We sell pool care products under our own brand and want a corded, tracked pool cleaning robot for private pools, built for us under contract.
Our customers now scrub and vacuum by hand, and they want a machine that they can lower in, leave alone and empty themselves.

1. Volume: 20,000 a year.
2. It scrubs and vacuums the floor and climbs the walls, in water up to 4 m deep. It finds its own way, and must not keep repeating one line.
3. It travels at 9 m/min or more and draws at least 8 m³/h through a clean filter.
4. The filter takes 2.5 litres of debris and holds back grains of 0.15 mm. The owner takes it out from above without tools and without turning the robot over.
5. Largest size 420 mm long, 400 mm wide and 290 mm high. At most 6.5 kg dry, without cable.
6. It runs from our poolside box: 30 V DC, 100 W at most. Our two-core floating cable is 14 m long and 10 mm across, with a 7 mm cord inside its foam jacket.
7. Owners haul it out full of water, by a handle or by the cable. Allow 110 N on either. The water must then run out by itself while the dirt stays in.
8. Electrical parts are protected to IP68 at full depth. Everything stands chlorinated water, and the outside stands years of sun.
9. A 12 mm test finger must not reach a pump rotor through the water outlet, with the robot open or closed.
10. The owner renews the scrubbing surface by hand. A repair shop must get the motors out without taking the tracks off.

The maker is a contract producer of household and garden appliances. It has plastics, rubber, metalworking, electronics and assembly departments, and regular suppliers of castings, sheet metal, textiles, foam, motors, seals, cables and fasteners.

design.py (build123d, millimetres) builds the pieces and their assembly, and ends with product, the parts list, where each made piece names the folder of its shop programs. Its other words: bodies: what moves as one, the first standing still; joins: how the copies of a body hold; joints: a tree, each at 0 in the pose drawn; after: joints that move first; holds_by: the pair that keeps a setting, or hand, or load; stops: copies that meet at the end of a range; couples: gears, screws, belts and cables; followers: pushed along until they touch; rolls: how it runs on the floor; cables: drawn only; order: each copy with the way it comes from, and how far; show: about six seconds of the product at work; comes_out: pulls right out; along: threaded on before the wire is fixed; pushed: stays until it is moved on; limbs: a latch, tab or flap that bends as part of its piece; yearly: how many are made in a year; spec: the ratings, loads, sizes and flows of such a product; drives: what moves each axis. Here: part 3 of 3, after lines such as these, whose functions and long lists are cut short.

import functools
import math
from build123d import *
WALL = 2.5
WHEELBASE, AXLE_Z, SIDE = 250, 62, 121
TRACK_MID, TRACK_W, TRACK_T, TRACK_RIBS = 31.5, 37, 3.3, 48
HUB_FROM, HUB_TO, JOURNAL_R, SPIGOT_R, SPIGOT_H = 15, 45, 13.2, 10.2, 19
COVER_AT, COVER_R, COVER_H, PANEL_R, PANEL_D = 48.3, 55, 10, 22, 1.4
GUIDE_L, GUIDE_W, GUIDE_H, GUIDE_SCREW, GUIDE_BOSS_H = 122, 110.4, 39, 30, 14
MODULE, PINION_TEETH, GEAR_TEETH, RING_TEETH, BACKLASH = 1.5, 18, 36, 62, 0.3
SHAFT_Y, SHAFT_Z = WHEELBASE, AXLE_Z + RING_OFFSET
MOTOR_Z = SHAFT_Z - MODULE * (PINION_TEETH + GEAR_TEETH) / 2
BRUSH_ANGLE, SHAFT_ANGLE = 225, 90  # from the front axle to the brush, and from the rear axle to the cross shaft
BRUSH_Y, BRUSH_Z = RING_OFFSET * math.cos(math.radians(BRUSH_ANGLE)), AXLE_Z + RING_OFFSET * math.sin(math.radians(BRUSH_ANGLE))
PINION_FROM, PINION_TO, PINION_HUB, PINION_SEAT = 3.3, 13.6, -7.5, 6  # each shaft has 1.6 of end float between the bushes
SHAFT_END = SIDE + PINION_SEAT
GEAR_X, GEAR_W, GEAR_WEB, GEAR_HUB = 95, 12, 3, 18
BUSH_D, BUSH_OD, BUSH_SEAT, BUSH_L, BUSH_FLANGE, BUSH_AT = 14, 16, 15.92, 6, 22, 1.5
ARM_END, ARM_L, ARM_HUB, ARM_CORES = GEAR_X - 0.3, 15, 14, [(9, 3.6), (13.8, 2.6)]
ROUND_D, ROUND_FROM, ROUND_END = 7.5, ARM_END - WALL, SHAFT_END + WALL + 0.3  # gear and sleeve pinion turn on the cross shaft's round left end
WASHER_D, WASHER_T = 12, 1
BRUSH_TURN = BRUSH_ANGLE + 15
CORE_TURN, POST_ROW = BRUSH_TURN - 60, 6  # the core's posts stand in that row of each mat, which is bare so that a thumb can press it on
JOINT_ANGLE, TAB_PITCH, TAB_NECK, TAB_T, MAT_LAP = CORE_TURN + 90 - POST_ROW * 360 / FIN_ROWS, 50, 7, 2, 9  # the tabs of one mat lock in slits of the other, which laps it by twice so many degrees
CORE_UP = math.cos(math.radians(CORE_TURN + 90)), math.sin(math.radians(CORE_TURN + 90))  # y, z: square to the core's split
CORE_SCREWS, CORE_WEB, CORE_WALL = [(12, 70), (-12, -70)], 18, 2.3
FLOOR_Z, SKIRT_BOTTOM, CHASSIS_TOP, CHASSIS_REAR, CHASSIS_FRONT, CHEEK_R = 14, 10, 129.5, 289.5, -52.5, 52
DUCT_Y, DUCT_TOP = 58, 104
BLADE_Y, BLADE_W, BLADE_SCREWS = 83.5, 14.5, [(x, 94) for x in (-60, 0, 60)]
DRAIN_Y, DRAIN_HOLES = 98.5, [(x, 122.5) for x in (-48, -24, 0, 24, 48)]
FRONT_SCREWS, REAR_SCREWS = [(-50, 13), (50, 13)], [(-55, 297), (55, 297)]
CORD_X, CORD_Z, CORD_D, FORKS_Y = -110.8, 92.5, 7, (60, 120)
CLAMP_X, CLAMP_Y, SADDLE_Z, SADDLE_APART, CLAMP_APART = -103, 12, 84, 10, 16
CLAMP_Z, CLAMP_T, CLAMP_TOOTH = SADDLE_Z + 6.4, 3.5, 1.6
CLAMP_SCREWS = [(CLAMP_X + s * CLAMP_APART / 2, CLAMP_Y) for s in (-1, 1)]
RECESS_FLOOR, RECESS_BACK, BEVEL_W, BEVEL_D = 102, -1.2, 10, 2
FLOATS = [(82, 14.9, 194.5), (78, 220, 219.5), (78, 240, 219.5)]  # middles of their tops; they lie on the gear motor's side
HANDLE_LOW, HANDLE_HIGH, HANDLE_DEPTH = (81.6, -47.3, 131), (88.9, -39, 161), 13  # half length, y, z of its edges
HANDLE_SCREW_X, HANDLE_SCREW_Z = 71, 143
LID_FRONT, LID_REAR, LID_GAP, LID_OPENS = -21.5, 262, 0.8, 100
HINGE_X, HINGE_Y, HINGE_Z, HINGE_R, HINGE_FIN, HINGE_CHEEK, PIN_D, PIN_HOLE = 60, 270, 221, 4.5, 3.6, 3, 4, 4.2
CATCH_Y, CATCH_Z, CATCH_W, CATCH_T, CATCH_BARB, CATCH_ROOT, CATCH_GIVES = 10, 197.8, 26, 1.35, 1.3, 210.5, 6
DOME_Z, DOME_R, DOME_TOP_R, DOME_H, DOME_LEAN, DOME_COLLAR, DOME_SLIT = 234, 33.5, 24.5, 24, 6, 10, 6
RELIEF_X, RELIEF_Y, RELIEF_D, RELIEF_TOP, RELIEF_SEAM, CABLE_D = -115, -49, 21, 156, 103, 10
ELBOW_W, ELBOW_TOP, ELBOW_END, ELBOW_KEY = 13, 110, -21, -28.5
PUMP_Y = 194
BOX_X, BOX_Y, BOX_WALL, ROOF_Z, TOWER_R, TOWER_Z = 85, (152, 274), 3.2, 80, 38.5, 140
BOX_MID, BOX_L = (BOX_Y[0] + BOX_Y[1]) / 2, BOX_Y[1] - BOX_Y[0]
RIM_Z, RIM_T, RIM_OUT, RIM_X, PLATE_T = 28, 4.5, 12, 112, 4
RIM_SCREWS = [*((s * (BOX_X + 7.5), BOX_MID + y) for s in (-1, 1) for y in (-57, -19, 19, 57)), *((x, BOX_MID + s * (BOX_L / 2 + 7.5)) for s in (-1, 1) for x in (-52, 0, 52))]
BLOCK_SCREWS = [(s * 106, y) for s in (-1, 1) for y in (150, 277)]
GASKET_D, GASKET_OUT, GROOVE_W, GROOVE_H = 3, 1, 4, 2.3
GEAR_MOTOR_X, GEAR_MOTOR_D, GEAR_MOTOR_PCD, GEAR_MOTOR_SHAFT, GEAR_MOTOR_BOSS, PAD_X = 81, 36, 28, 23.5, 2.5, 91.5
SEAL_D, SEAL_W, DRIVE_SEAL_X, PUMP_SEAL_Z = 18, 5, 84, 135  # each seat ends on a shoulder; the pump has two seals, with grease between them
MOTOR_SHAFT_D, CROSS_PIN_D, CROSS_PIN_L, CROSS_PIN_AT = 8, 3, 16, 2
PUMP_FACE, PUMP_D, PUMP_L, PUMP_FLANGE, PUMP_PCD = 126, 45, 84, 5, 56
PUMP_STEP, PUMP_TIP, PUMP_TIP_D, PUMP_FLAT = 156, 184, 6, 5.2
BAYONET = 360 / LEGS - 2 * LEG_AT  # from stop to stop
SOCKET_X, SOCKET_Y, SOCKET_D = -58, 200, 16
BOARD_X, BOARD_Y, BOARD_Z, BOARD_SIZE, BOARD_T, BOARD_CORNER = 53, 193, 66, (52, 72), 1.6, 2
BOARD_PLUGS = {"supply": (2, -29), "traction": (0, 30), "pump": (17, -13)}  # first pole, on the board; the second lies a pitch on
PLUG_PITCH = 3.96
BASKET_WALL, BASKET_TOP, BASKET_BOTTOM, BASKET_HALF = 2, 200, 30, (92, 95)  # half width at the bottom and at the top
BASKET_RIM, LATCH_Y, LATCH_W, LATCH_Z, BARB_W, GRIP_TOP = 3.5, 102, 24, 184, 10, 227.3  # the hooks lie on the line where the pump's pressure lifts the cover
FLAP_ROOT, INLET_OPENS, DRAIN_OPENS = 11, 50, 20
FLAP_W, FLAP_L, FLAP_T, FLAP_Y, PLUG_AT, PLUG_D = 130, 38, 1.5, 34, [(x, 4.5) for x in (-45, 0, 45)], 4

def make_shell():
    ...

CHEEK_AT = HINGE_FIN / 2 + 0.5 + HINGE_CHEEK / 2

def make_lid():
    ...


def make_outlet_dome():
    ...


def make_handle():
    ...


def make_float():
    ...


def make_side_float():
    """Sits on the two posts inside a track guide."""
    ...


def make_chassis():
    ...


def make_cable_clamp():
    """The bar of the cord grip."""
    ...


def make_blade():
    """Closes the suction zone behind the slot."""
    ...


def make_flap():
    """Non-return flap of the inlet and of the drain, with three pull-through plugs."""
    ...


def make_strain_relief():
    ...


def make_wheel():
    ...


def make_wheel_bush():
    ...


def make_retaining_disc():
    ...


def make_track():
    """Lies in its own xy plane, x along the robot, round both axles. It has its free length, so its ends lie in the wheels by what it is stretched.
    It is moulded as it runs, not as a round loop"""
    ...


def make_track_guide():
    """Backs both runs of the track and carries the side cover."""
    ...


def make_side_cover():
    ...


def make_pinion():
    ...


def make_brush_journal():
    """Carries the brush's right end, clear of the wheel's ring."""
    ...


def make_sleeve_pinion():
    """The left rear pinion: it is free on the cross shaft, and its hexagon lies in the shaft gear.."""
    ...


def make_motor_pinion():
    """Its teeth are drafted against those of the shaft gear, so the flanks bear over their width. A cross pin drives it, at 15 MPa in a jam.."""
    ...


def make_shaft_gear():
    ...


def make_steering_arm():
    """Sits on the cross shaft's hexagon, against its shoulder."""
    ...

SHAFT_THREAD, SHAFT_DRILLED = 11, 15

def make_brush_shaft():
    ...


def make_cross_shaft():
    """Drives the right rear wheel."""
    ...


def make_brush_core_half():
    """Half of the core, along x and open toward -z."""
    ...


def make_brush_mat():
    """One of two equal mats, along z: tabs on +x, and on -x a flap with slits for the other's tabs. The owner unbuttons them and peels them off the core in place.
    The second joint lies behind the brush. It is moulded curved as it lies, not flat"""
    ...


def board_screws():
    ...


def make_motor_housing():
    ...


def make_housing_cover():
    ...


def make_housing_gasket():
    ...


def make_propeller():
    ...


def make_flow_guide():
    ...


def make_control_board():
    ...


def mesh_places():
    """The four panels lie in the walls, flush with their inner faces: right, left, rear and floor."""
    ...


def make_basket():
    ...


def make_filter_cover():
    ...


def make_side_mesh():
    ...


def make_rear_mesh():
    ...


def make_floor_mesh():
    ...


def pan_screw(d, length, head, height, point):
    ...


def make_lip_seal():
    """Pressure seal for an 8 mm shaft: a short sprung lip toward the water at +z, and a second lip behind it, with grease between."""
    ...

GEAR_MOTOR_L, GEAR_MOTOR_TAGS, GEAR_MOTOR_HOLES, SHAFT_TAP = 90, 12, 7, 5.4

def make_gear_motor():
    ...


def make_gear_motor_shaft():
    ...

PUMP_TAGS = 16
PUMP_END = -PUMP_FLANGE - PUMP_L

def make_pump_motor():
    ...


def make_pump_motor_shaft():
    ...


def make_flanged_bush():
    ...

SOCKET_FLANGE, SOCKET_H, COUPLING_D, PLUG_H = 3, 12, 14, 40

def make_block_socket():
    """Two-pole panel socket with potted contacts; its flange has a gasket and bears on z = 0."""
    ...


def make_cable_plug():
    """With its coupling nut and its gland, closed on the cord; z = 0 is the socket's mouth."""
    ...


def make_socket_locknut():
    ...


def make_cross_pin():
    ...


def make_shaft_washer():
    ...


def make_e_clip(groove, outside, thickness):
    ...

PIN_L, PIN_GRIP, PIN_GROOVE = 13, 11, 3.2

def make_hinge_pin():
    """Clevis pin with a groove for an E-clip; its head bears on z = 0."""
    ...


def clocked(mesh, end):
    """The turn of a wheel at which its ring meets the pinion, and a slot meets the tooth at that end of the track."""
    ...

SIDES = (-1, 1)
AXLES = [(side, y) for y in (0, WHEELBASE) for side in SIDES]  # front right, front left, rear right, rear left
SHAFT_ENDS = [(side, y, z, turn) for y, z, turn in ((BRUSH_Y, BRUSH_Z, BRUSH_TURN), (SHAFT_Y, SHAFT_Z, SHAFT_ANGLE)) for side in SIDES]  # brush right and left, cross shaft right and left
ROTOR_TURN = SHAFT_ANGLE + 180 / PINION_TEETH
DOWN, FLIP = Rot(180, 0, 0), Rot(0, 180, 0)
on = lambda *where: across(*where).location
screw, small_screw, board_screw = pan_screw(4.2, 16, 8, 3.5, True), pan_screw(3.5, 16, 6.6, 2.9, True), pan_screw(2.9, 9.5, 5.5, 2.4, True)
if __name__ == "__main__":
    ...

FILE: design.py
    long_screw, m4, m3 = pan_screw(4.2, 38, 8, 3.5, True), pan_screw(4, 10, 8, 3.1, False), pan_screw(3, 10, 5.6, 2.4, False)
    side_mesh, hinge_pin, bush, seal, sealing_screw = make_side_mesh(), make_hinge_pin(), make_flanged_bush(), make_lip_seal(), pan_screw(3, 16, 7, 2.4, False)
    pin_head, hinge_clip = HINGE_X + CHEEK_AT + HINGE_CHEEK / 2, make_e_clip(PIN_GROOVE, 7, 0.6)
    motor, pump = on(1, SHAFT_Y, MOTOR_Z), Pos(0, PUMP_Y)
    rotor = motor * Rot(0, 0, ROTOR_TURN)
    core = on(1, BRUSH_Y, BRUSH_Z, 0, CORE_TURN) * Plane.ZX.location
    cores = [core, core * FLIP]
    brush_right, brush_left, rear_right, rear_left = (on(s, y, z, SIDE, turn) for s, y, z, turn in SHAFT_ENDS)
    cross = on(1, SHAFT_Y, SHAFT_Z, 0, SHAFT_ANGLE)
    *side_places, rear_place, floor_place = mesh_places()
    assembly = Compound(children=[
        Pos() * make_chassis(),  # Chassis-1
        Pos() * make_shell(),  # Shell-1
        Pos() * make_handle(),  # Handle-1
        Pos() * make_lid(),  # Lid-1
        Pos(0, PUMP_Y, DOME_Z) * make_outlet_dome(),  # Outlet dome-1
        *[on(s, HINGE_Y, HINGE_Z, pin_head) * hinge_pin for s in SIDES],  # Hinge pin
        *[on(s, HINGE_Y, HINGE_Z, pin_head - PIN_GRIP - 0.62, 270) * hinge_clip for s in SIDES],  # Hinge clip
        *[Pos(*at) * make_float() for at in FLOATS],  # Float
        *[Pos(x, y, CHASSIS_TOP + WALL) * screw for x, y in FRONT_SCREWS + REAR_SCREWS],  # Shell screw
        *[Pos(s * HANDLE_SCREW_X, RECESS_BACK + WALL + 0.1, HANDLE_SCREW_Z) * Rot(-90, 0, 0) * long_screw for s in SIDES],  # Handle screw
        Pos() * make_strain_relief(),  # Strain relief-1
        Pos(CLAMP_X, CLAMP_Y, CLAMP_Z) * make_cable_clamp(),  # Cable clamp-1
        *[Pos(x, y, CLAMP_Z + CLAMP_T) * screw for x, y in CLAMP_SCREWS],  # Clamp screw
        Pos() * make_blade(),  # Blade-1
        *[Pos(x, y, FLOOR_Z - WALL) * DOWN * small_screw for x, y in BLADE_SCREWS],  # Blade screw
        Pos(0, DRAIN_Y, FLOOR_Z) * FLIP * make_flap(),  # Flap-1
        Pos(0, FLAP_Y, DUCT_TOP + WALL) * make_flap(),  # Flap-2
        *[on(s, y, AXLE_Z, SIDE, clocked(SHAFT_ANGLE, 0) if y else clocked(BRUSH_ANGLE + (BRUSH_TURN - BRUSH_ANGLE) * PINION_TEETH / RING_TEETH, 180)) * make_wheel() for s, y in AXLES],  # Wheel
        *[on(s, y, AXLE_Z, SIDE, SHAFT_ANGLE if y else BRUSH_ANGLE) * make_wheel_bush() for s, y in AXLES],  # Wheel bush
        *[on(s, y, AXLE_Z, SIDE) * make_retaining_disc() for s, y in AXLES],  # Retaining disc
        *[on(s, y, AXLE_Z, SIDE + SPIGOT_H + WALL) * screw for s, y in AXLES],  # Axle screw
        *[on(s, WHEELBASE / 2, AXLE_Z, SIDE + TRACK_MID) * make_track() for s in SIDES],  # Track
        *[on(s, WHEELBASE / 2, AXLE_Z, SIDE) * make_track_guide() for s in SIDES],  # Track guide
        *[on(s, WHEELBASE / 2, AXLE_Z, SIDE) * make_side_float() for s in SIDES],  # Side float
        *[on(s, WHEELBASE / 2 + dy, AXLE_Z, SIDE + GUIDE_BOSS_H + WALL) * screw for s in SIDES for dy in (-GUIDE_SCREW, GUIDE_SCREW)],  # Guide screw
        *[on(s, WHEELBASE / 2, AXLE_Z, SIDE + COVER_AT, 90 - 90 * s) * make_side_cover() for s in SIDES],  # Side cover
        *[on(s, y, z, SIDE + BUSH_AT) * bush for s, y, z, _ in SHAFT_ENDS],  # Shaft bush
        brush_right * make_brush_journal(),  # Brush journal-1
        *[place * make_pinion() for place in (brush_left, rear_right)],  # Pinion
        rear_left * make_sleeve_pinion(),  # Sleeve pinion-1
        *[place * Pos(0, 0, PINION_SEAT + WALL) * m4 for place in (brush_right, brush_left, rear_right)],  # Shaft screw, thread lock
        cross * Pos(0, 0, ROUND_END) * make_shaft_washer(),  # Shaft washer-1
        cross * Pos(0, 0, ROUND_END + WASHER_T) * m4,  # Shaft screw, thread lock-4
        on(1, BRUSH_Y, BRUSH_Z, 0, BRUSH_TURN) * make_brush_shaft(),  # Brush shaft-1
        cross * make_cross_shaft(),  # Cross shaft-1
        cross * Pos(0, 0, GEAR_X) * make_shaft_gear(),  # Shaft gear-1
        cross * Pos(0, 0, ARM_END) * make_steering_arm(),  # Steering arm-1
        *[place * make_brush_core_half() for place in cores],  # Brush core half
        *[place * Pos(-x, y, 3) * small_screw for place in cores for y, x in CORE_SCREWS],  # Core screw
        *[on(1, BRUSH_Y, BRUSH_Z, 0, JOINT_ANGLE + turn) * make_brush_mat() for turn in (0, 180)],  # Brush mat
        Pos() * make_motor_housing(),  # Motor housing-1
        Pos(0, BOX_MID, RIM_Z + GROOVE_H / 2) * make_housing_gasket(),  # Housing gasket-1
        Pos() * make_housing_cover(),  # Housing cover-1
        *[Pos(x, y, RIM_Z - PLATE_T) * DOWN * small_screw for x, y in RIM_SCREWS],  # Cover screw
        *[Pos(x, y, RIM_Z) * DOWN * screw for x, y in BLOCK_SCREWS],  # Block screw
        motor * Pos(0, 0, GEAR_MOTOR_X) * make_gear_motor(),  # Gear motor-1
        rotor * Pos(0, 0, GEAR_MOTOR_X) * make_gear_motor_shaft(),  # Gear motor shaft-1
        *[motor * Rot(0, 0, a) * Pos(GEAR_MOTOR_PCD / 2, 0, PAD_X) * sealing_screw for a in range(45, 360, 90)],  # Sealing screw, thread lock
        motor * Pos(0, 0, DRIVE_SEAL_X) * seal,  # Shaft seal-1
        rotor * Pos(-CROSS_PIN_L / 2, 0, GEAR_X + CROSS_PIN_AT) * Rot(0, 90, 0) * make_cross_pin(),  # Cross pin-1
        rotor * Pos(0, 0, GEAR_X) * make_motor_pinion(),  # Motor pinion-1
        rotor * Pos(0, 0, GEAR_X + GEAR_W) * pan_screw(3, 6, 5.6, 2.4, False),  # Pinion screw, thread lock-1
        pump * Pos(0, 0, PUMP_FACE) * make_pump_motor(),  # Pump motor-1
        pump * Pos(0, 0, PUMP_FACE) * make_pump_motor_shaft(),  # Pump motor shaft-1
        *[pump * Rot(0, 0, a) * Pos(PUMP_PCD / 2, 0, PUMP_FACE - PUMP_FLANGE) * DOWN * small_screw for a in range(0, 360, 90)],  # Pump screw
        pump * Pos(0, 0, PUMP_SEAL_Z) * seal,  # Shaft seal-2
        pump * Pos(0, 0, PUMP_SEAL_Z + SEAL_W) * seal,  # Shaft seal-3
        pump * make_propeller(),  # Propeller-1
        pump * Pos(0, 0, PUMP_TIP + WALL) * m3,  # Propeller screw, thread lock-1
        pump * make_flow_guide(),  # Flow guide-1
        Pos(SOCKET_X, SOCKET_Y, ROOF_Z) * make_block_socket(),  # Block socket-1
        Pos(SOCKET_X, SOCKET_Y, ROOF_Z - BOX_WALL) * make_socket_locknut(),  # Socket locknut-1
        Pos(SOCKET_X, SOCKET_Y, ROOF_Z + SOCKET_H) * make_cable_plug(),  # Cable plug-1
        Pos(BOARD_X, BOARD_Y, BOARD_Z) * FLIP * make_control_board(),  # Control board-1
        *[Pos(x, y, BOARD_Z - BOARD_T) * DOWN * board_screw for x, y in board_screws()],  # Board screw
        Pos() * make_basket(),  # Basket-1
        *[place * side_mesh for place in side_places],  # Side mesh
        rear_place * make_rear_mesh(),  # Rear mesh-1
        floor_place * make_floor_mesh(),  # Floor mesh-1
        Pos() * make_filter_cover(),  # Filter cover-1
    ])


def copies(name, *numbers):
    return [f"{name}-{n}" for n in numbers]


def made(name, material, finish, **more):
    return {name: {"folder": name.lower().replace(" ", "_"), "material": material, "finish": finish, **more}}


def tapped(d, pitch, start, end, male=False):
    return {"male": male, "d": d, "pitch": pitch, "from": list(start), "to": list(end)}


def screws(standard, *names):
    return {name: {"bought": standard, "material": "stainless steel 316", "finish": "stainless steel"} for name in names}


def put(names, way=None, travel=None, **more):
    return {"put": [names] if isinstance(names, str) else names, **({"from": way, "travel": travel} if way else {}), **more}


def each_side(name, first, travel):
    """Two steps: a copy goes on from the right side, and the next from the left."""
    return [put(copies(name, *(n + k for n in first)), [side, 0, 0], travel) for k, side in enumerate(SIDES)]


def wire(d, finish, *points):
    return {"d": d, "finish": finish, "through": [["frame", list(at), list(way)] for at, way in points]}


def pole(plug, k, drop=11):
    """Where a lead leaves its plug under the board."""
    x, y = BOARD_PLUGS[plug]
    return BOARD_X - x - k * PLUG_PITCH, BOARD_Y + y, BOARD_Z - BOARD_T - drop


BLUE, BLACK, WHITE = "#2fa8e0 plastic", "black plastic", "white plastic"
UP, UNDER, LEFT, RIGHT, AHEAD, BEHIND = [0, 0, 1], [0, 0, -1], [1, 0, 0], [-1, 0, 0], [0, -1, 0], [0, 1, 0]
WHEELS = ["right front wheel", "left front wheel", "right rear wheel", "left rear wheel"]
RING_RATIO, GEAR_RATIO = RING_TEETH / PINION_TEETH, GEAR_TEETH / PINION_TEETH
GEAR_MOTOR = "planetary gear motor 36 mm, brushed 24 V 19 W, 200 rpm, 0.9 N m, with suppression capacitors and thermal cut-out; to order: pilot 16, hard-chromed stainless shaft 23.5 long, tapped M3, chamfered cross hole 3"
PUMP_MOTOR = "brushed DC motor 45 mm, 30 V 47 W, 2800 rpm, 0.16 N m, two ball bearings, with suppression capacitors and thermal cut-out; to order: four ears, stepped hard-chromed stainless shaft"
MESHES = ["Side mesh-1", "Side mesh-2", "Rear mesh-1", "Floor mesh-1"]
TAG_X, TAG_Z = GEAR_MOTOR_X - GEAR_MOTOR_L - 5, PUMP_FACE + PUMP_END - 4

product = {
    "name": "Tracked underwater pool cleaning robot",
    "yearly": 20000,
    "pieces": {
        **made("Chassis", "PP-GF30", BLACK), **made("Shell", "ASA", BLUE), **made("Handle", "ASA", WHITE), **made("Lid", "ASA", BLUE), **made("Outlet dome", "ASA", BLUE),
        **made("Float", "foam", WHITE), **made("Side float", "foam", WHITE), **made("Strain relief", "rubber EPDM", "black rubber"), **made("Blade", "TPE", "dark grey plastic"), **made("Flap", "rubber EPDM", "black rubber"),
        **made("Wheel", "PP", BLACK), **made("Wheel bush", "acetal (POM)", WHITE), **made("Retaining disc", "acetal (POM)", WHITE),
        **made("Track", "rubber EPDM", "black rubber"), **made("Track guide", "PP", BLACK), **made("Side cover", "ASA", BLACK),
        **made("Pinion", "acetal (POM)", WHITE), **made("Sleeve pinion", "acetal (POM)", WHITE), **made("Brush journal", "acetal (POM)", WHITE), **made("Motor pinion", "acetal (POM)", WHITE),
        **made("Shaft gear", "PP-GF30", BLACK), **made("Steering arm", "acetal (POM)", WHITE), **made("Cable clamp", "PP-GF30", BLACK),
        **made("Brush shaft", "stainless steel 316", "stainless steel", threads=[tapped(4, 0.7, (0, 0, s * SHAFT_END), (0, 0, s * (SHAFT_END - SHAFT_THREAD))) for s in SIDES]),

        **made("Cross shaft", "stainless steel 316", "stainless steel", threads=[tapped(4, 0.7, (0, 0, s * end), (0, 0, s * (end - SHAFT_THREAD))) for s, end in zip(SIDES, (SHAFT_END, ROUND_END))]),
        **made("Brush core half", "PP", BLACK), **made("Brush mat", "rubber EPDM", "#b9bcc0 plastic"),
        **made("Motor housing", "PP-GF30", "dark grey plastic"), **made("Housing cover", "PP-GF30", "dark grey plastic"), **made("Housing gasket", "rubber EPDM", "black rubber"),
        **made("Propeller", "PP-GF30", BLACK), **made("Flow guide", "PP", BLACK), **made("Control board", "FR4", "green plastic"),
        **made("Basket", "PP", "grey plastic"), **made("Filter cover", "PP", "grey plastic"),
        **made("Side mesh", "fabric", WHITE), **made("Rear mesh", "fabric", WHITE), **made("Floor mesh", "fabric", WHITE),
        **screws("TAPPING 4.2x16", "Shell screw", "Clamp screw", "Axle screw", "Guide screw", "Block screw"), **screws("TAPPING 4.2x38", "Handle screw"),
        **screws("TAPPING 3.5x16", "Blade screw", "Core screw", "Cover screw", "Pump screw"),
        **screws("TAPPING 2.9x9.5", "Board screw"), **screws("ISO7045 M4x10", "Shaft screw, thread lock"), **screws("ISO7045 M3x6", "Pinion screw, thread lock"), **screws("ISO7045 M3x10", "Propeller screw, thread lock"),
        "Sealing screw, thread lock": {"bought": "flange head sealing screw M3 x 16, head 7, with an O-ring under its head and a locking patch, A4", "material": "stainless steel 316", "finish": "stainless steel", "grams": 1.2,
                          "threads": [tapped(3, 0.5, (0, 0, 0), (0, 0, -16), True)]},
        **screws("DIN6799 3.2", "Hinge clip"), **screws("ISO2338 3x16", "Cross pin"),
        "Shaft washer": {"bought": "large washer 4.3 x 12 x 1 to ISO 7093, A4", "material": "stainless steel 316", "finish": "stainless steel", "grams": 0.8},
        "Hinge pin": {"bought": "clevis pin 4 x 13 with a groove for an E-clip, A4", "material": "stainless steel 316", "finish": "stainless steel", "grams": 1.5},
        # every acetal piece runs on an unlike one: PP wheels and gear, polyethylene bushes, the stainless shaft
        "Shaft bush": {"bought": "flanged plain bush 14 x 16 x 6, flange 22, UHMW polyethylene, for use under water", "material": "HDPE", "finish": "grey plastic", "grams": 0.4},
        "Gear motor": {"bought": GEAR_MOTOR, "material": "steel", "finish": "zinc steel", "grams": 367,
                       "threads": [tapped(3, 0.5, (x, y, 0), (x, y, -GEAR_MOTOR_HOLES)) for x in (-GEAR_MOTOR_PCD / 8 ** 0.5, GEAR_MOTOR_PCD / 8 ** 0.5) for y in (-GEAR_MOTOR_PCD / 8 ** 0.5, GEAR_MOTOR_PCD / 8 ** 0.5)]},
        "Gear motor shaft": {"bought": GEAR_MOTOR, "material": "stainless steel 316", "finish": "stainless steel", "grams": 15, "threads": [tapped(3, 0.5, (0, 0, GEAR_MOTOR_SHAFT), (0, 0, GEAR_MOTOR_SHAFT - SHAFT_TAP))]},
        "Pump motor": {"bought": PUMP_MOTOR, "material": "steel", "finish": "zinc steel", "grams": 625},
        "Pump motor shaft": {"bought": PUMP_MOTOR, "material": "stainless steel 316", "finish": "stainless steel", "grams": 25,
                             "threads": [tapped(3, 0.5, (0, 0, PUMP_TIP - PUMP_FACE), (0, 0, PUMP_TIP - PUMP_FACE - 10))]},
        "Shaft seal": {"bought": "twin-lip rotary pressure seal 8 x 18 x 5, FKM, stainless spring, greased, for water to 1 bar at 3000 rpm", "material": "rubber FKM", "finish": "black rubber", "grams": 2.4},
        "Block socket": {"bought": "two-pole panel socket M16 x 1.5 with gasket and potted contacts, keyed, 10 A, IP68", "material": "PA6", "finish": BLACK, "grams": 6,
                         "threads": [tapped(SOCKET_D, 1.5, (0, 0, 0), (0, 0, -9), True), tapped(COUPLING_D, 1, (0, 0, SOCKET_H), (0, 0, SOCKET_FLANGE), True)]},
        "Cable plug": {"bought": "two-pole cable plug with coupling nut and gland for 7 mm cord, keyed, 10 A, IP68", "material": "PA6", "finish": BLACK, "grams": 11, "threads": [tapped(COUPLING_D, 1, (0, 0, -8), (0, 0, 0))]},
        "Socket locknut": {"bought": "locknut M16 x 1.5, nylon", "material": "PA6", "finish": BLACK, "grams": 1.3, "threads": [tapped(SOCKET_D, 1.5, (0, 0, 0), (0, 0, -5))]},
    },
    "bodies": {
        "frame": ["Chassis-1"],
        "drive shaft": ["Gear motor shaft-1", "Cross pin-1", "Motor pinion-1", "Pinion screw, thread lock-1"],
        "shaft gear": ["Shaft gear-1", "Sleeve pinion-1"],
        "cross shaft": ["Cross shaft-1", "Steering arm-1", "Pinion-2", "Shaft washer-1", *copies("Shaft screw, thread lock", 3, 4)],
        **{wheel: copies("Wheel", n) for n, wheel in enumerate(WHEELS, 1)},
        "brush": ["Brush shaft-1", "Brush journal-1", "Pinion-1", *copies("Shaft screw, thread lock", 1, 2), *copies("Brush mat", 1, 2), *copies("Brush core half", 1, 2), *copies("Core screw", 1, 2, 3, 4)],
        "propeller": ["Pump motor shaft-1", "Propeller-1", "Propeller screw, thread lock-1"],
        "lid": ["Lid-1", "Outlet dome-1", *copies("Hinge pin", 1, 2), *copies("Hinge clip", 1, 2)],
        "basket": ["Basket-1", "Filter cover-1", "Flap-2", *MESHES],
    },
    "joins": [
        *([bush, "Chassis-1", "press"] for bush in copies("Shaft bush", 1, 2, 3, 4)),  # each flange is also shut in between chassis and pinion
        *([f"Side cover-{n}", f"Track guide-{n}", "snap"] for n in (1, 2)),
        *([f"Side float-{n}", f"Track guide-{n}", "press"] for n in (1, 2)),
        *([foam, "Shell-1", "press"] for foam in copies("Float", *range(1, len(FLOATS) + 1))),
        *(["Basket-1", mesh, "overmould"] for mesh in MESHES),
        *([seal, "Motor housing-1", "press"] for seal in copies("Shaft seal", 1, 2, 3)),  # their rubber skins are sold 0.2 over the bore, and drawn as fitted
        ["Cross pin-1", "Gear motor shaft-1", "press"],  # the pinion's slot shuts it in as well
        ["Outlet dome-1", "Lid-1", "snap"], ["Filter cover-1", "Basket-1", "snap"],
        ["Flap-1", "Chassis-1", "snap"], ["Flap-2", "Basket-1", "snap"],  # rubber plugs that are pulled through their holes
        ["Flow guide-1", "Motor housing-1", "snap"],  # a bayonet that is turned past two detents
    ],
    "joints": [
        {"name": "drive shaft", "type": "hinge", "on": "frame", "moves": "drive shaft", "at": [GEAR_MOTOR_X, SHAFT_Y, MOTOR_Z], "axis": LEFT},
        {"name": "shaft gear", "type": "hinge", "on": "frame", "moves": "shaft gear", "at": [GEAR_X, SHAFT_Y, SHAFT_Z], "axis": LEFT},
        {"name": "cross shaft", "type": "hinge", "on": "frame", "moves": "cross shaft", "at": [0, SHAFT_Y, SHAFT_Z], "axis": LEFT},
        *({"name": wheel, "type": "hinge", "on": "frame", "moves": wheel, "at": [side * (SIDE + TRACK_MID), y, AXLE_Z], "axis": LEFT} for wheel, (side, y) in zip(WHEELS, AXLES)),
        {"name": "brush", "type": "hinge", "on": "frame", "moves": "brush", "at": [0, BRUSH_Y, BRUSH_Z], "axis": LEFT},
        {"name": "propeller", "type": "hinge", "on": "frame", "moves": "propeller", "at": [0, PUMP_Y, PUMP_FACE], "axis": UP},
        # shut, the lid is held by its catch and the pump's suction; open, it leans past centre on its stop
        {"name": "lid", "type": "hinge", "on": "frame", "moves": "lid", "at": [0, HINGE_Y, HINGE_Z], "axis": RIGHT, "range": [0, LID_OPENS], "after": {"lid catch": CATCH_GIVES}, "holds_by": "hand"},
        {"name": "basket", "type": "slide", "on": "frame", "moves": "basket", "at": [0, LATCH_Y, BASKET_TOP], "axis": UP, "range": [0, 200], "after": {"lid catch": CATCH_GIVES, "lid": LID_OPENS}, "comes_out": True, "holds_by": "hand"},
    ],
    "limbs": [{"name": "lid catch", "of": "Lid-1", "box": [[-CATCH_W, CATCH_Y - CATCH_T - 1, CATCH_Z - 8], [CATCH_W, CATCH_Y + 2, CATCH_ROOT - 1]], "at": [0, CATCH_Y - CATCH_T / 2, CATCH_ROOT], "axis": RIGHT, "range": [0, CATCH_GIVES]},
              *({"name": name, "of": flap, "box": [[-FLAP_W, FLAP_ROOT, -1], [FLAP_W, FLAP_L + 1, FLAP_T + 1]], "at": [0, y + FLAP_ROOT, z], "axis": axis, "range": [0, opens]}
                for name, flap, y, z, axis, opens in (("drain flap", "Flap-1", DRAIN_Y, FLOOR_Z - FLAP_T, RIGHT, DRAIN_OPENS), ("inlet flap", "Flap-2", FLAP_Y, DUCT_TOP + WALL + FLAP_T, LEFT, INLET_OPENS)))],
    "stops": [{"joint": "lid", "at": 0, "between": ["Lid-1", "Shell-1"]}, {"joint": "lid", "at": LID_OPENS, "between": ["Lid-1", "Shell-1"]}, {"joint": "basket", "at": 0, "between": ["Basket-1", "Chassis-1"]}],
    "couples": [
        {"follows": "shaft gear", "drive": "left rear wheel", "ratio": RING_RATIO, "between": ["Sleeve pinion-1", "Wheel-4"]},
        {"follows": "drive shaft", "drive": "shaft gear", "ratio": -GEAR_RATIO, "between": ["Motor pinion-1", "Shaft gear-1"]},
        {"follows": "right rear wheel", "drive": "cross shaft", "ratio": 1 / RING_RATIO, "between": ["Wheel-3", "Pinion-2"]},
        {"follows": "right front wheel", "drive": "right rear wheel", "ratio": 1, "between": ["Wheel-1", "Wheel-3"], "belt": "Track-1"},
        {"follows": "left front wheel", "drive": "left rear wheel", "ratio": 1, "between": ["Wheel-2", "Wheel-4"], "belt": "Track-2"},
        {"follows": "brush", "drive": "left front wheel", "ratio": RING_RATIO, "between": ["Pinion-1", "Wheel-2"]},
    ],
    "followers": [{"joint": "cross shaft", "between": ["Steering arm-1", "Shaft gear-1"], "pushed": True}],
    # the wheels stand on the tracks, not on the floor; the left ones give the travel, the right ones follow through the dog
    "rolls": {"along": AHEAD, "wheels": [[wheel, f"Wheel-{n}"] for n, wheel in enumerate(WHEELS, 1) if wheel.startswith("left")], "driven_by": "left rear wheel"},
    # the gear motor's 0.9 N m and 200 rpm through 6.89 to 1, at 80 per cent
    "drives": [{"joint": "left rear wheel", "by": ["Gear motor-1", "Gear motor shaft-1"], "rated": 4.9, "peak": 9.9, "speed": 174},
               {"joint": "propeller", "by": ["Pump motor-1", "Pump motor shaft-1"], "rated": 0.16, "peak": 0.3, "speed": 16800}],
    # Supply: 30 V DC, 3.2 A at most, from the poolside box through the floating cable, the plug and the block's socket to J1, behind a 5 A fuse, a P-channel polarity guard and a suppressor.
    #   The box's button cuts this rail, and with it both drives. The box limits its own current; the fuse is there for a wrong supply.
    # 3.3 V, 20 mA: two linear regulators on the board feed the controller and the tilt sensor, which is on the board too.
    # Pump motor, 30 V 2.1 A: low-side MOSFET with freewheel diode and shunt, J3, two leads of 0.75 mm2.
    # Gear motor, 24 V by 80 per cent duty, 1 A, held to 2.2 A: reversing bridge with shunt, J2, two leads of 0.75 mm2. No brakes, encoders or fans.
    # The rail gives each motor's current times its duty: 2.9 A with both at their rating. The peaks come only near standstill, at a third of the duty or less:
    #   0.7 A for traction, 1.3 A for the pump. The controller starts the pump first, ramps both, and keeps the sum of the two shunts under 3.2 A.
    # The floating cable is 14 m long, and runs on inside as the cord, without its foam jacket; with strain relief and plug it is one spare part. Its far part, and the leads' VH plugs, are left out
    "cables": [
        wire(CABLE_D, "#96948f plastic", ((RELIEF_X, RELIEF_Y, RELIEF_SEAM + 10), UP), ((RELIEF_X, RELIEF_Y, RELIEF_TOP - 6), UP), ((-139, -40, 191), (-0.7, 0.25, 0.67)), ((-193, -28, 224), (-0.9, 0.15, 0.4)), ((-251, -21, 238), (-1, 0.05, 0.1)), ((-345, -20, 235), (-1, 0, -0.12))),
        wire(CORD_D, "black rubber", ((RELIEF_X + 1, RELIEF_Y, RELIEF_SEAM + 10), UNDER), ((CORD_X, ELBOW_KEY, CORD_Z), BEHIND), ((CORD_X, ELBOW_END, CORD_Z), BEHIND),
             *(((CLAMP_X, CLAMP_Y + s * SADDLE_APART / 2, (SADDLE_Z + CLAMP_Z) / 2), BEHIND) for s in SIDES), *(((CORD_X, y, CORD_Z), BEHIND) for y in FORKS_Y),
             ((CORD_X + 2, 162, 118), (0.05, 0.6, 0.8)), ((-82, SOCKET_Y - 3, 147), (0.95, 0.3, 0)), ((SOCKET_X, SOCKET_Y, ROOF_Z + PLUG_H + 2), UNDER), ((SOCKET_X, SOCKET_Y, ROOF_Z + SOCKET_H + 12), UNDER)),
        *(wire(2, colour, ((SOCKET_X, SOCKET_Y + dy, ROOF_Z - 13), UNDER), ((-44, 176 + 0.6 * dy, 42), (0.7, -0.7, 0)), ((0, 162 + 0.6 * dy, 42), LEFT), (pole("supply", k), UP)) for k, (colour, dy) in enumerate((("red plastic", -2), ("black plastic", 2)))),
        *(wire(2, colour, (pole("traction", k), UNDER), ((30, 226 - 2.4 * k, 40), RIGHT), ((-22, 226 - 2.4 * k, 40 + 10 * k), RIGHT), ((TAG_X, SHAFT_Y, MOTOR_Z + (2 * k - 1) * GEAR_MOTOR_TAGS), LEFT)) for k, colour in enumerate(("red plastic", "black plastic"))),
        *(wire(2, colour, (pole("pump", k), UNDER), ((PUMP_TAGS + 1, PUMP_Y + 5 - 10 * k, TAG_Z), RIGHT)) for k, colour in enumerate(("red plastic", "black plastic"))),
    ],
    "order": [
        put("Chassis-1"),
        *each_side("Shaft bush", (1, 3), 20),
        put("Blade-1", UNDER, 30), put(copies("Blade screw", 1, 2, 3), UNDER, 30), put("Flap-1", UNDER, 30),
        put("Sleeve pinion-1", LEFT, 40), put("Shaft gear-1", RIGHT, 20), put("Steering arm-1", RIGHT, 20), put("Cross shaft-1", RIGHT, 270), put("Pinion-2", RIGHT, 30), put("Shaft washer-1", LEFT, 20),
        {"group": "brush core", "steps": [
            put("Brush core half-1"), put("Brush core half-2", [0, *(-v for v in CORE_UP)], 20), put(copies("Core screw", 1, 2), [0, *CORE_UP], 40), put(copies("Core screw", 3, 4), [0, *(-v for v in CORE_UP)], 40)]},
        put(["@brush core"], UNDER, 90), put("Brush shaft-1", RIGHT, 270), put("Brush journal-1", RIGHT, 30), put("Pinion-1", LEFT, 30), *each_side("Shaft screw, thread lock", (1, 3), 30),
        put("Brush mat-1", in_place="wound"), put("Brush mat-2", in_place="wound"),  # laid round the core onto its posts, and buttoned to each other
        {"group": "motor block", "steps": [
            put("Motor housing-1"), put("Block socket-1", UP, 20), put("Socket locknut-1", UNDER, 60),
            put(["Pump motor-1", "Pump motor shaft-1"], UNDER, 170), put(copies("Pump screw", 1, 2, 3, 4), UNDER, 120), put("Shaft seal-2", UP, 55), put("Shaft seal-3", UP, 50),
            put(["Gear motor-1", "Gear motor shaft-1"], path=[[-GEAR_MOTOR_SHAFT - 3, 0, 0], [0, 0, -60]]), put(copies("Sealing screw, thread lock", 1, 2, 3, 4), LEFT, 20), put("Shaft seal-1", LEFT, 25),
            put("Control board-1", UNDER, 50), put(copies("Board screw", 1, 2, 3, 4), UNDER, 60),
            put("Housing gasket-1", UNDER, 10), put("Housing cover-1", UNDER, 20), put(copies("Cover screw", *range(1, len(RIM_SCREWS) + 1)), UNDER, 30),
            put("Cross pin-1", [0, math.cos(math.radians(ROTOR_TURN)), math.sin(math.radians(ROTOR_TURN))], 20), put("Motor pinion-1", LEFT, 20), put("Pinion screw, thread lock-1", LEFT, 20),
            put("Propeller-1", UP, 40), put("Propeller screw, thread lock-1", UP, 20)]},
        put(["@motor block"], UNDER, 190), put(copies("Block screw", 1, 2, 3, 4), UNDER, 40),  # for a repair it comes out the same way: flow guide, plug and four screws
        *each_side("Wheel bush", (1, 3), 30), *each_side("Wheel", (1, 3), 55), *each_side("Retaining disc", (1, 3), 40), *each_side("Axle screw", (1, 3), 50),
        {"group": "right guide", "steps": [put("Track guide-1"), put("Side float-1", LEFT, 40)]},
        {"group": "left guide", "steps": [put("Track guide-2"), put("Side float-2", RIGHT, 40)]},
        put(["@right guide"], RIGHT, 50), put(["@left guide"], LEFT, 50), put(copies("Guide screw", 1, 2), RIGHT, 50), put(copies("Guide screw", 3, 4), LEFT, 50),
        put(copies("Track", 1, 2), in_place="wound"),  # stretched over both wheels
        *each_side("Side cover", (1,), 30),
        put("Strain relief-1", UP, 60), put("Cable clamp-1", UP, 60), put(copies("Clamp screw", 1, 2), UP, 60), put("Cable plug-1", UP, 60),
        put("Flow guide-1", UP, 60, turn={"at": [0, PUMP_Y, TOWER_Z], "axis": UP, "angle": -BAYONET}),
        {"group": "top", "steps": [put("Shell-1"), put("Handle-1", AHEAD, 70), put(copies("Handle screw", 1, 2), BEHIND, 45), put(copies("Float", *range(1, len(FLOATS) + 1)), UNDER, 115)]},
        put(["@top"], UP, 160), put(copies("Shell screw", 1, 2, 3, 4), UP, 110),
        {"group": "filter", "steps": [put(MESHES), put("Basket-1", UNDER, 200), put("Flap-2", UP, 100), put("Filter cover-1", UP, 30)]},  # the mesh lies on the core, and the basket is moulded over it
        put(["@filter"], UP, 200),
        {"group": "lid with dome", "steps": [put("Lid-1"), put("Outlet dome-1", UP, 30)]},
        put(["@lid with dome"], UP, 50), *each_side("Hinge pin", (1,), 20), put(copies("Hinge clip", 1, 2), UP, 30),
    ],
    "show": [
        {"move": {"propeller": 360, "inlet flap": INLET_OPENS}, "seconds": 0.3},
        {"move": {"left rear wheel": 300, "propeller": 2520}, "seconds": 1.8, "steady": True},
        {"move": {"left rear wheel": 60, "propeller": 4320}, "seconds": 1.5, "steady": True},
        {"move": {"lid catch": CATCH_GIVES, "inlet flap": 0}, "seconds": 0.2}, {"move": {"lid": LID_OPENS}, "seconds": 1.1}, {"move": {"basket": 150}, "seconds": 1.1},
    ],
    "spec": {"size": [358, 374, 258], "grams": 5500, "volts": 30, "watts": 100, "ip": 68, "depth_m": 4, "use": "outdoor, wet", "rpm": 2800,
             "loads": [{"on": "Handle-1", "newtons": 110, "way": AHEAD, "at": [0, HANDLE_LOW[1] + HANDLE_DEPTH, HANDLE_SCREW_Z]},
                       {"on": "Cable clamp-1", "newtons": 110, "way": AHEAD, "at": [CLAMP_X, CLAMP_Y, CLAMP_Z]}],
             "flows": [{"of": "water", "bar": 0.02, "in": [0, DUCT_Y, FLOOR_Z + 5], "out": [0, LATCH_Y, DUCT_TOP + 30], "open": {"inlet flap": INLET_OPENS}, "bore": 14},
                       {"of": "water", "bar": 0.02, "in": [0, DUCT_Y, FLOOR_Z + 5], "out": [6, PUMP_Y, DOME_Z + 8], "open": {"inlet flap": INLET_OPENS}, "bore": 8}]},
}
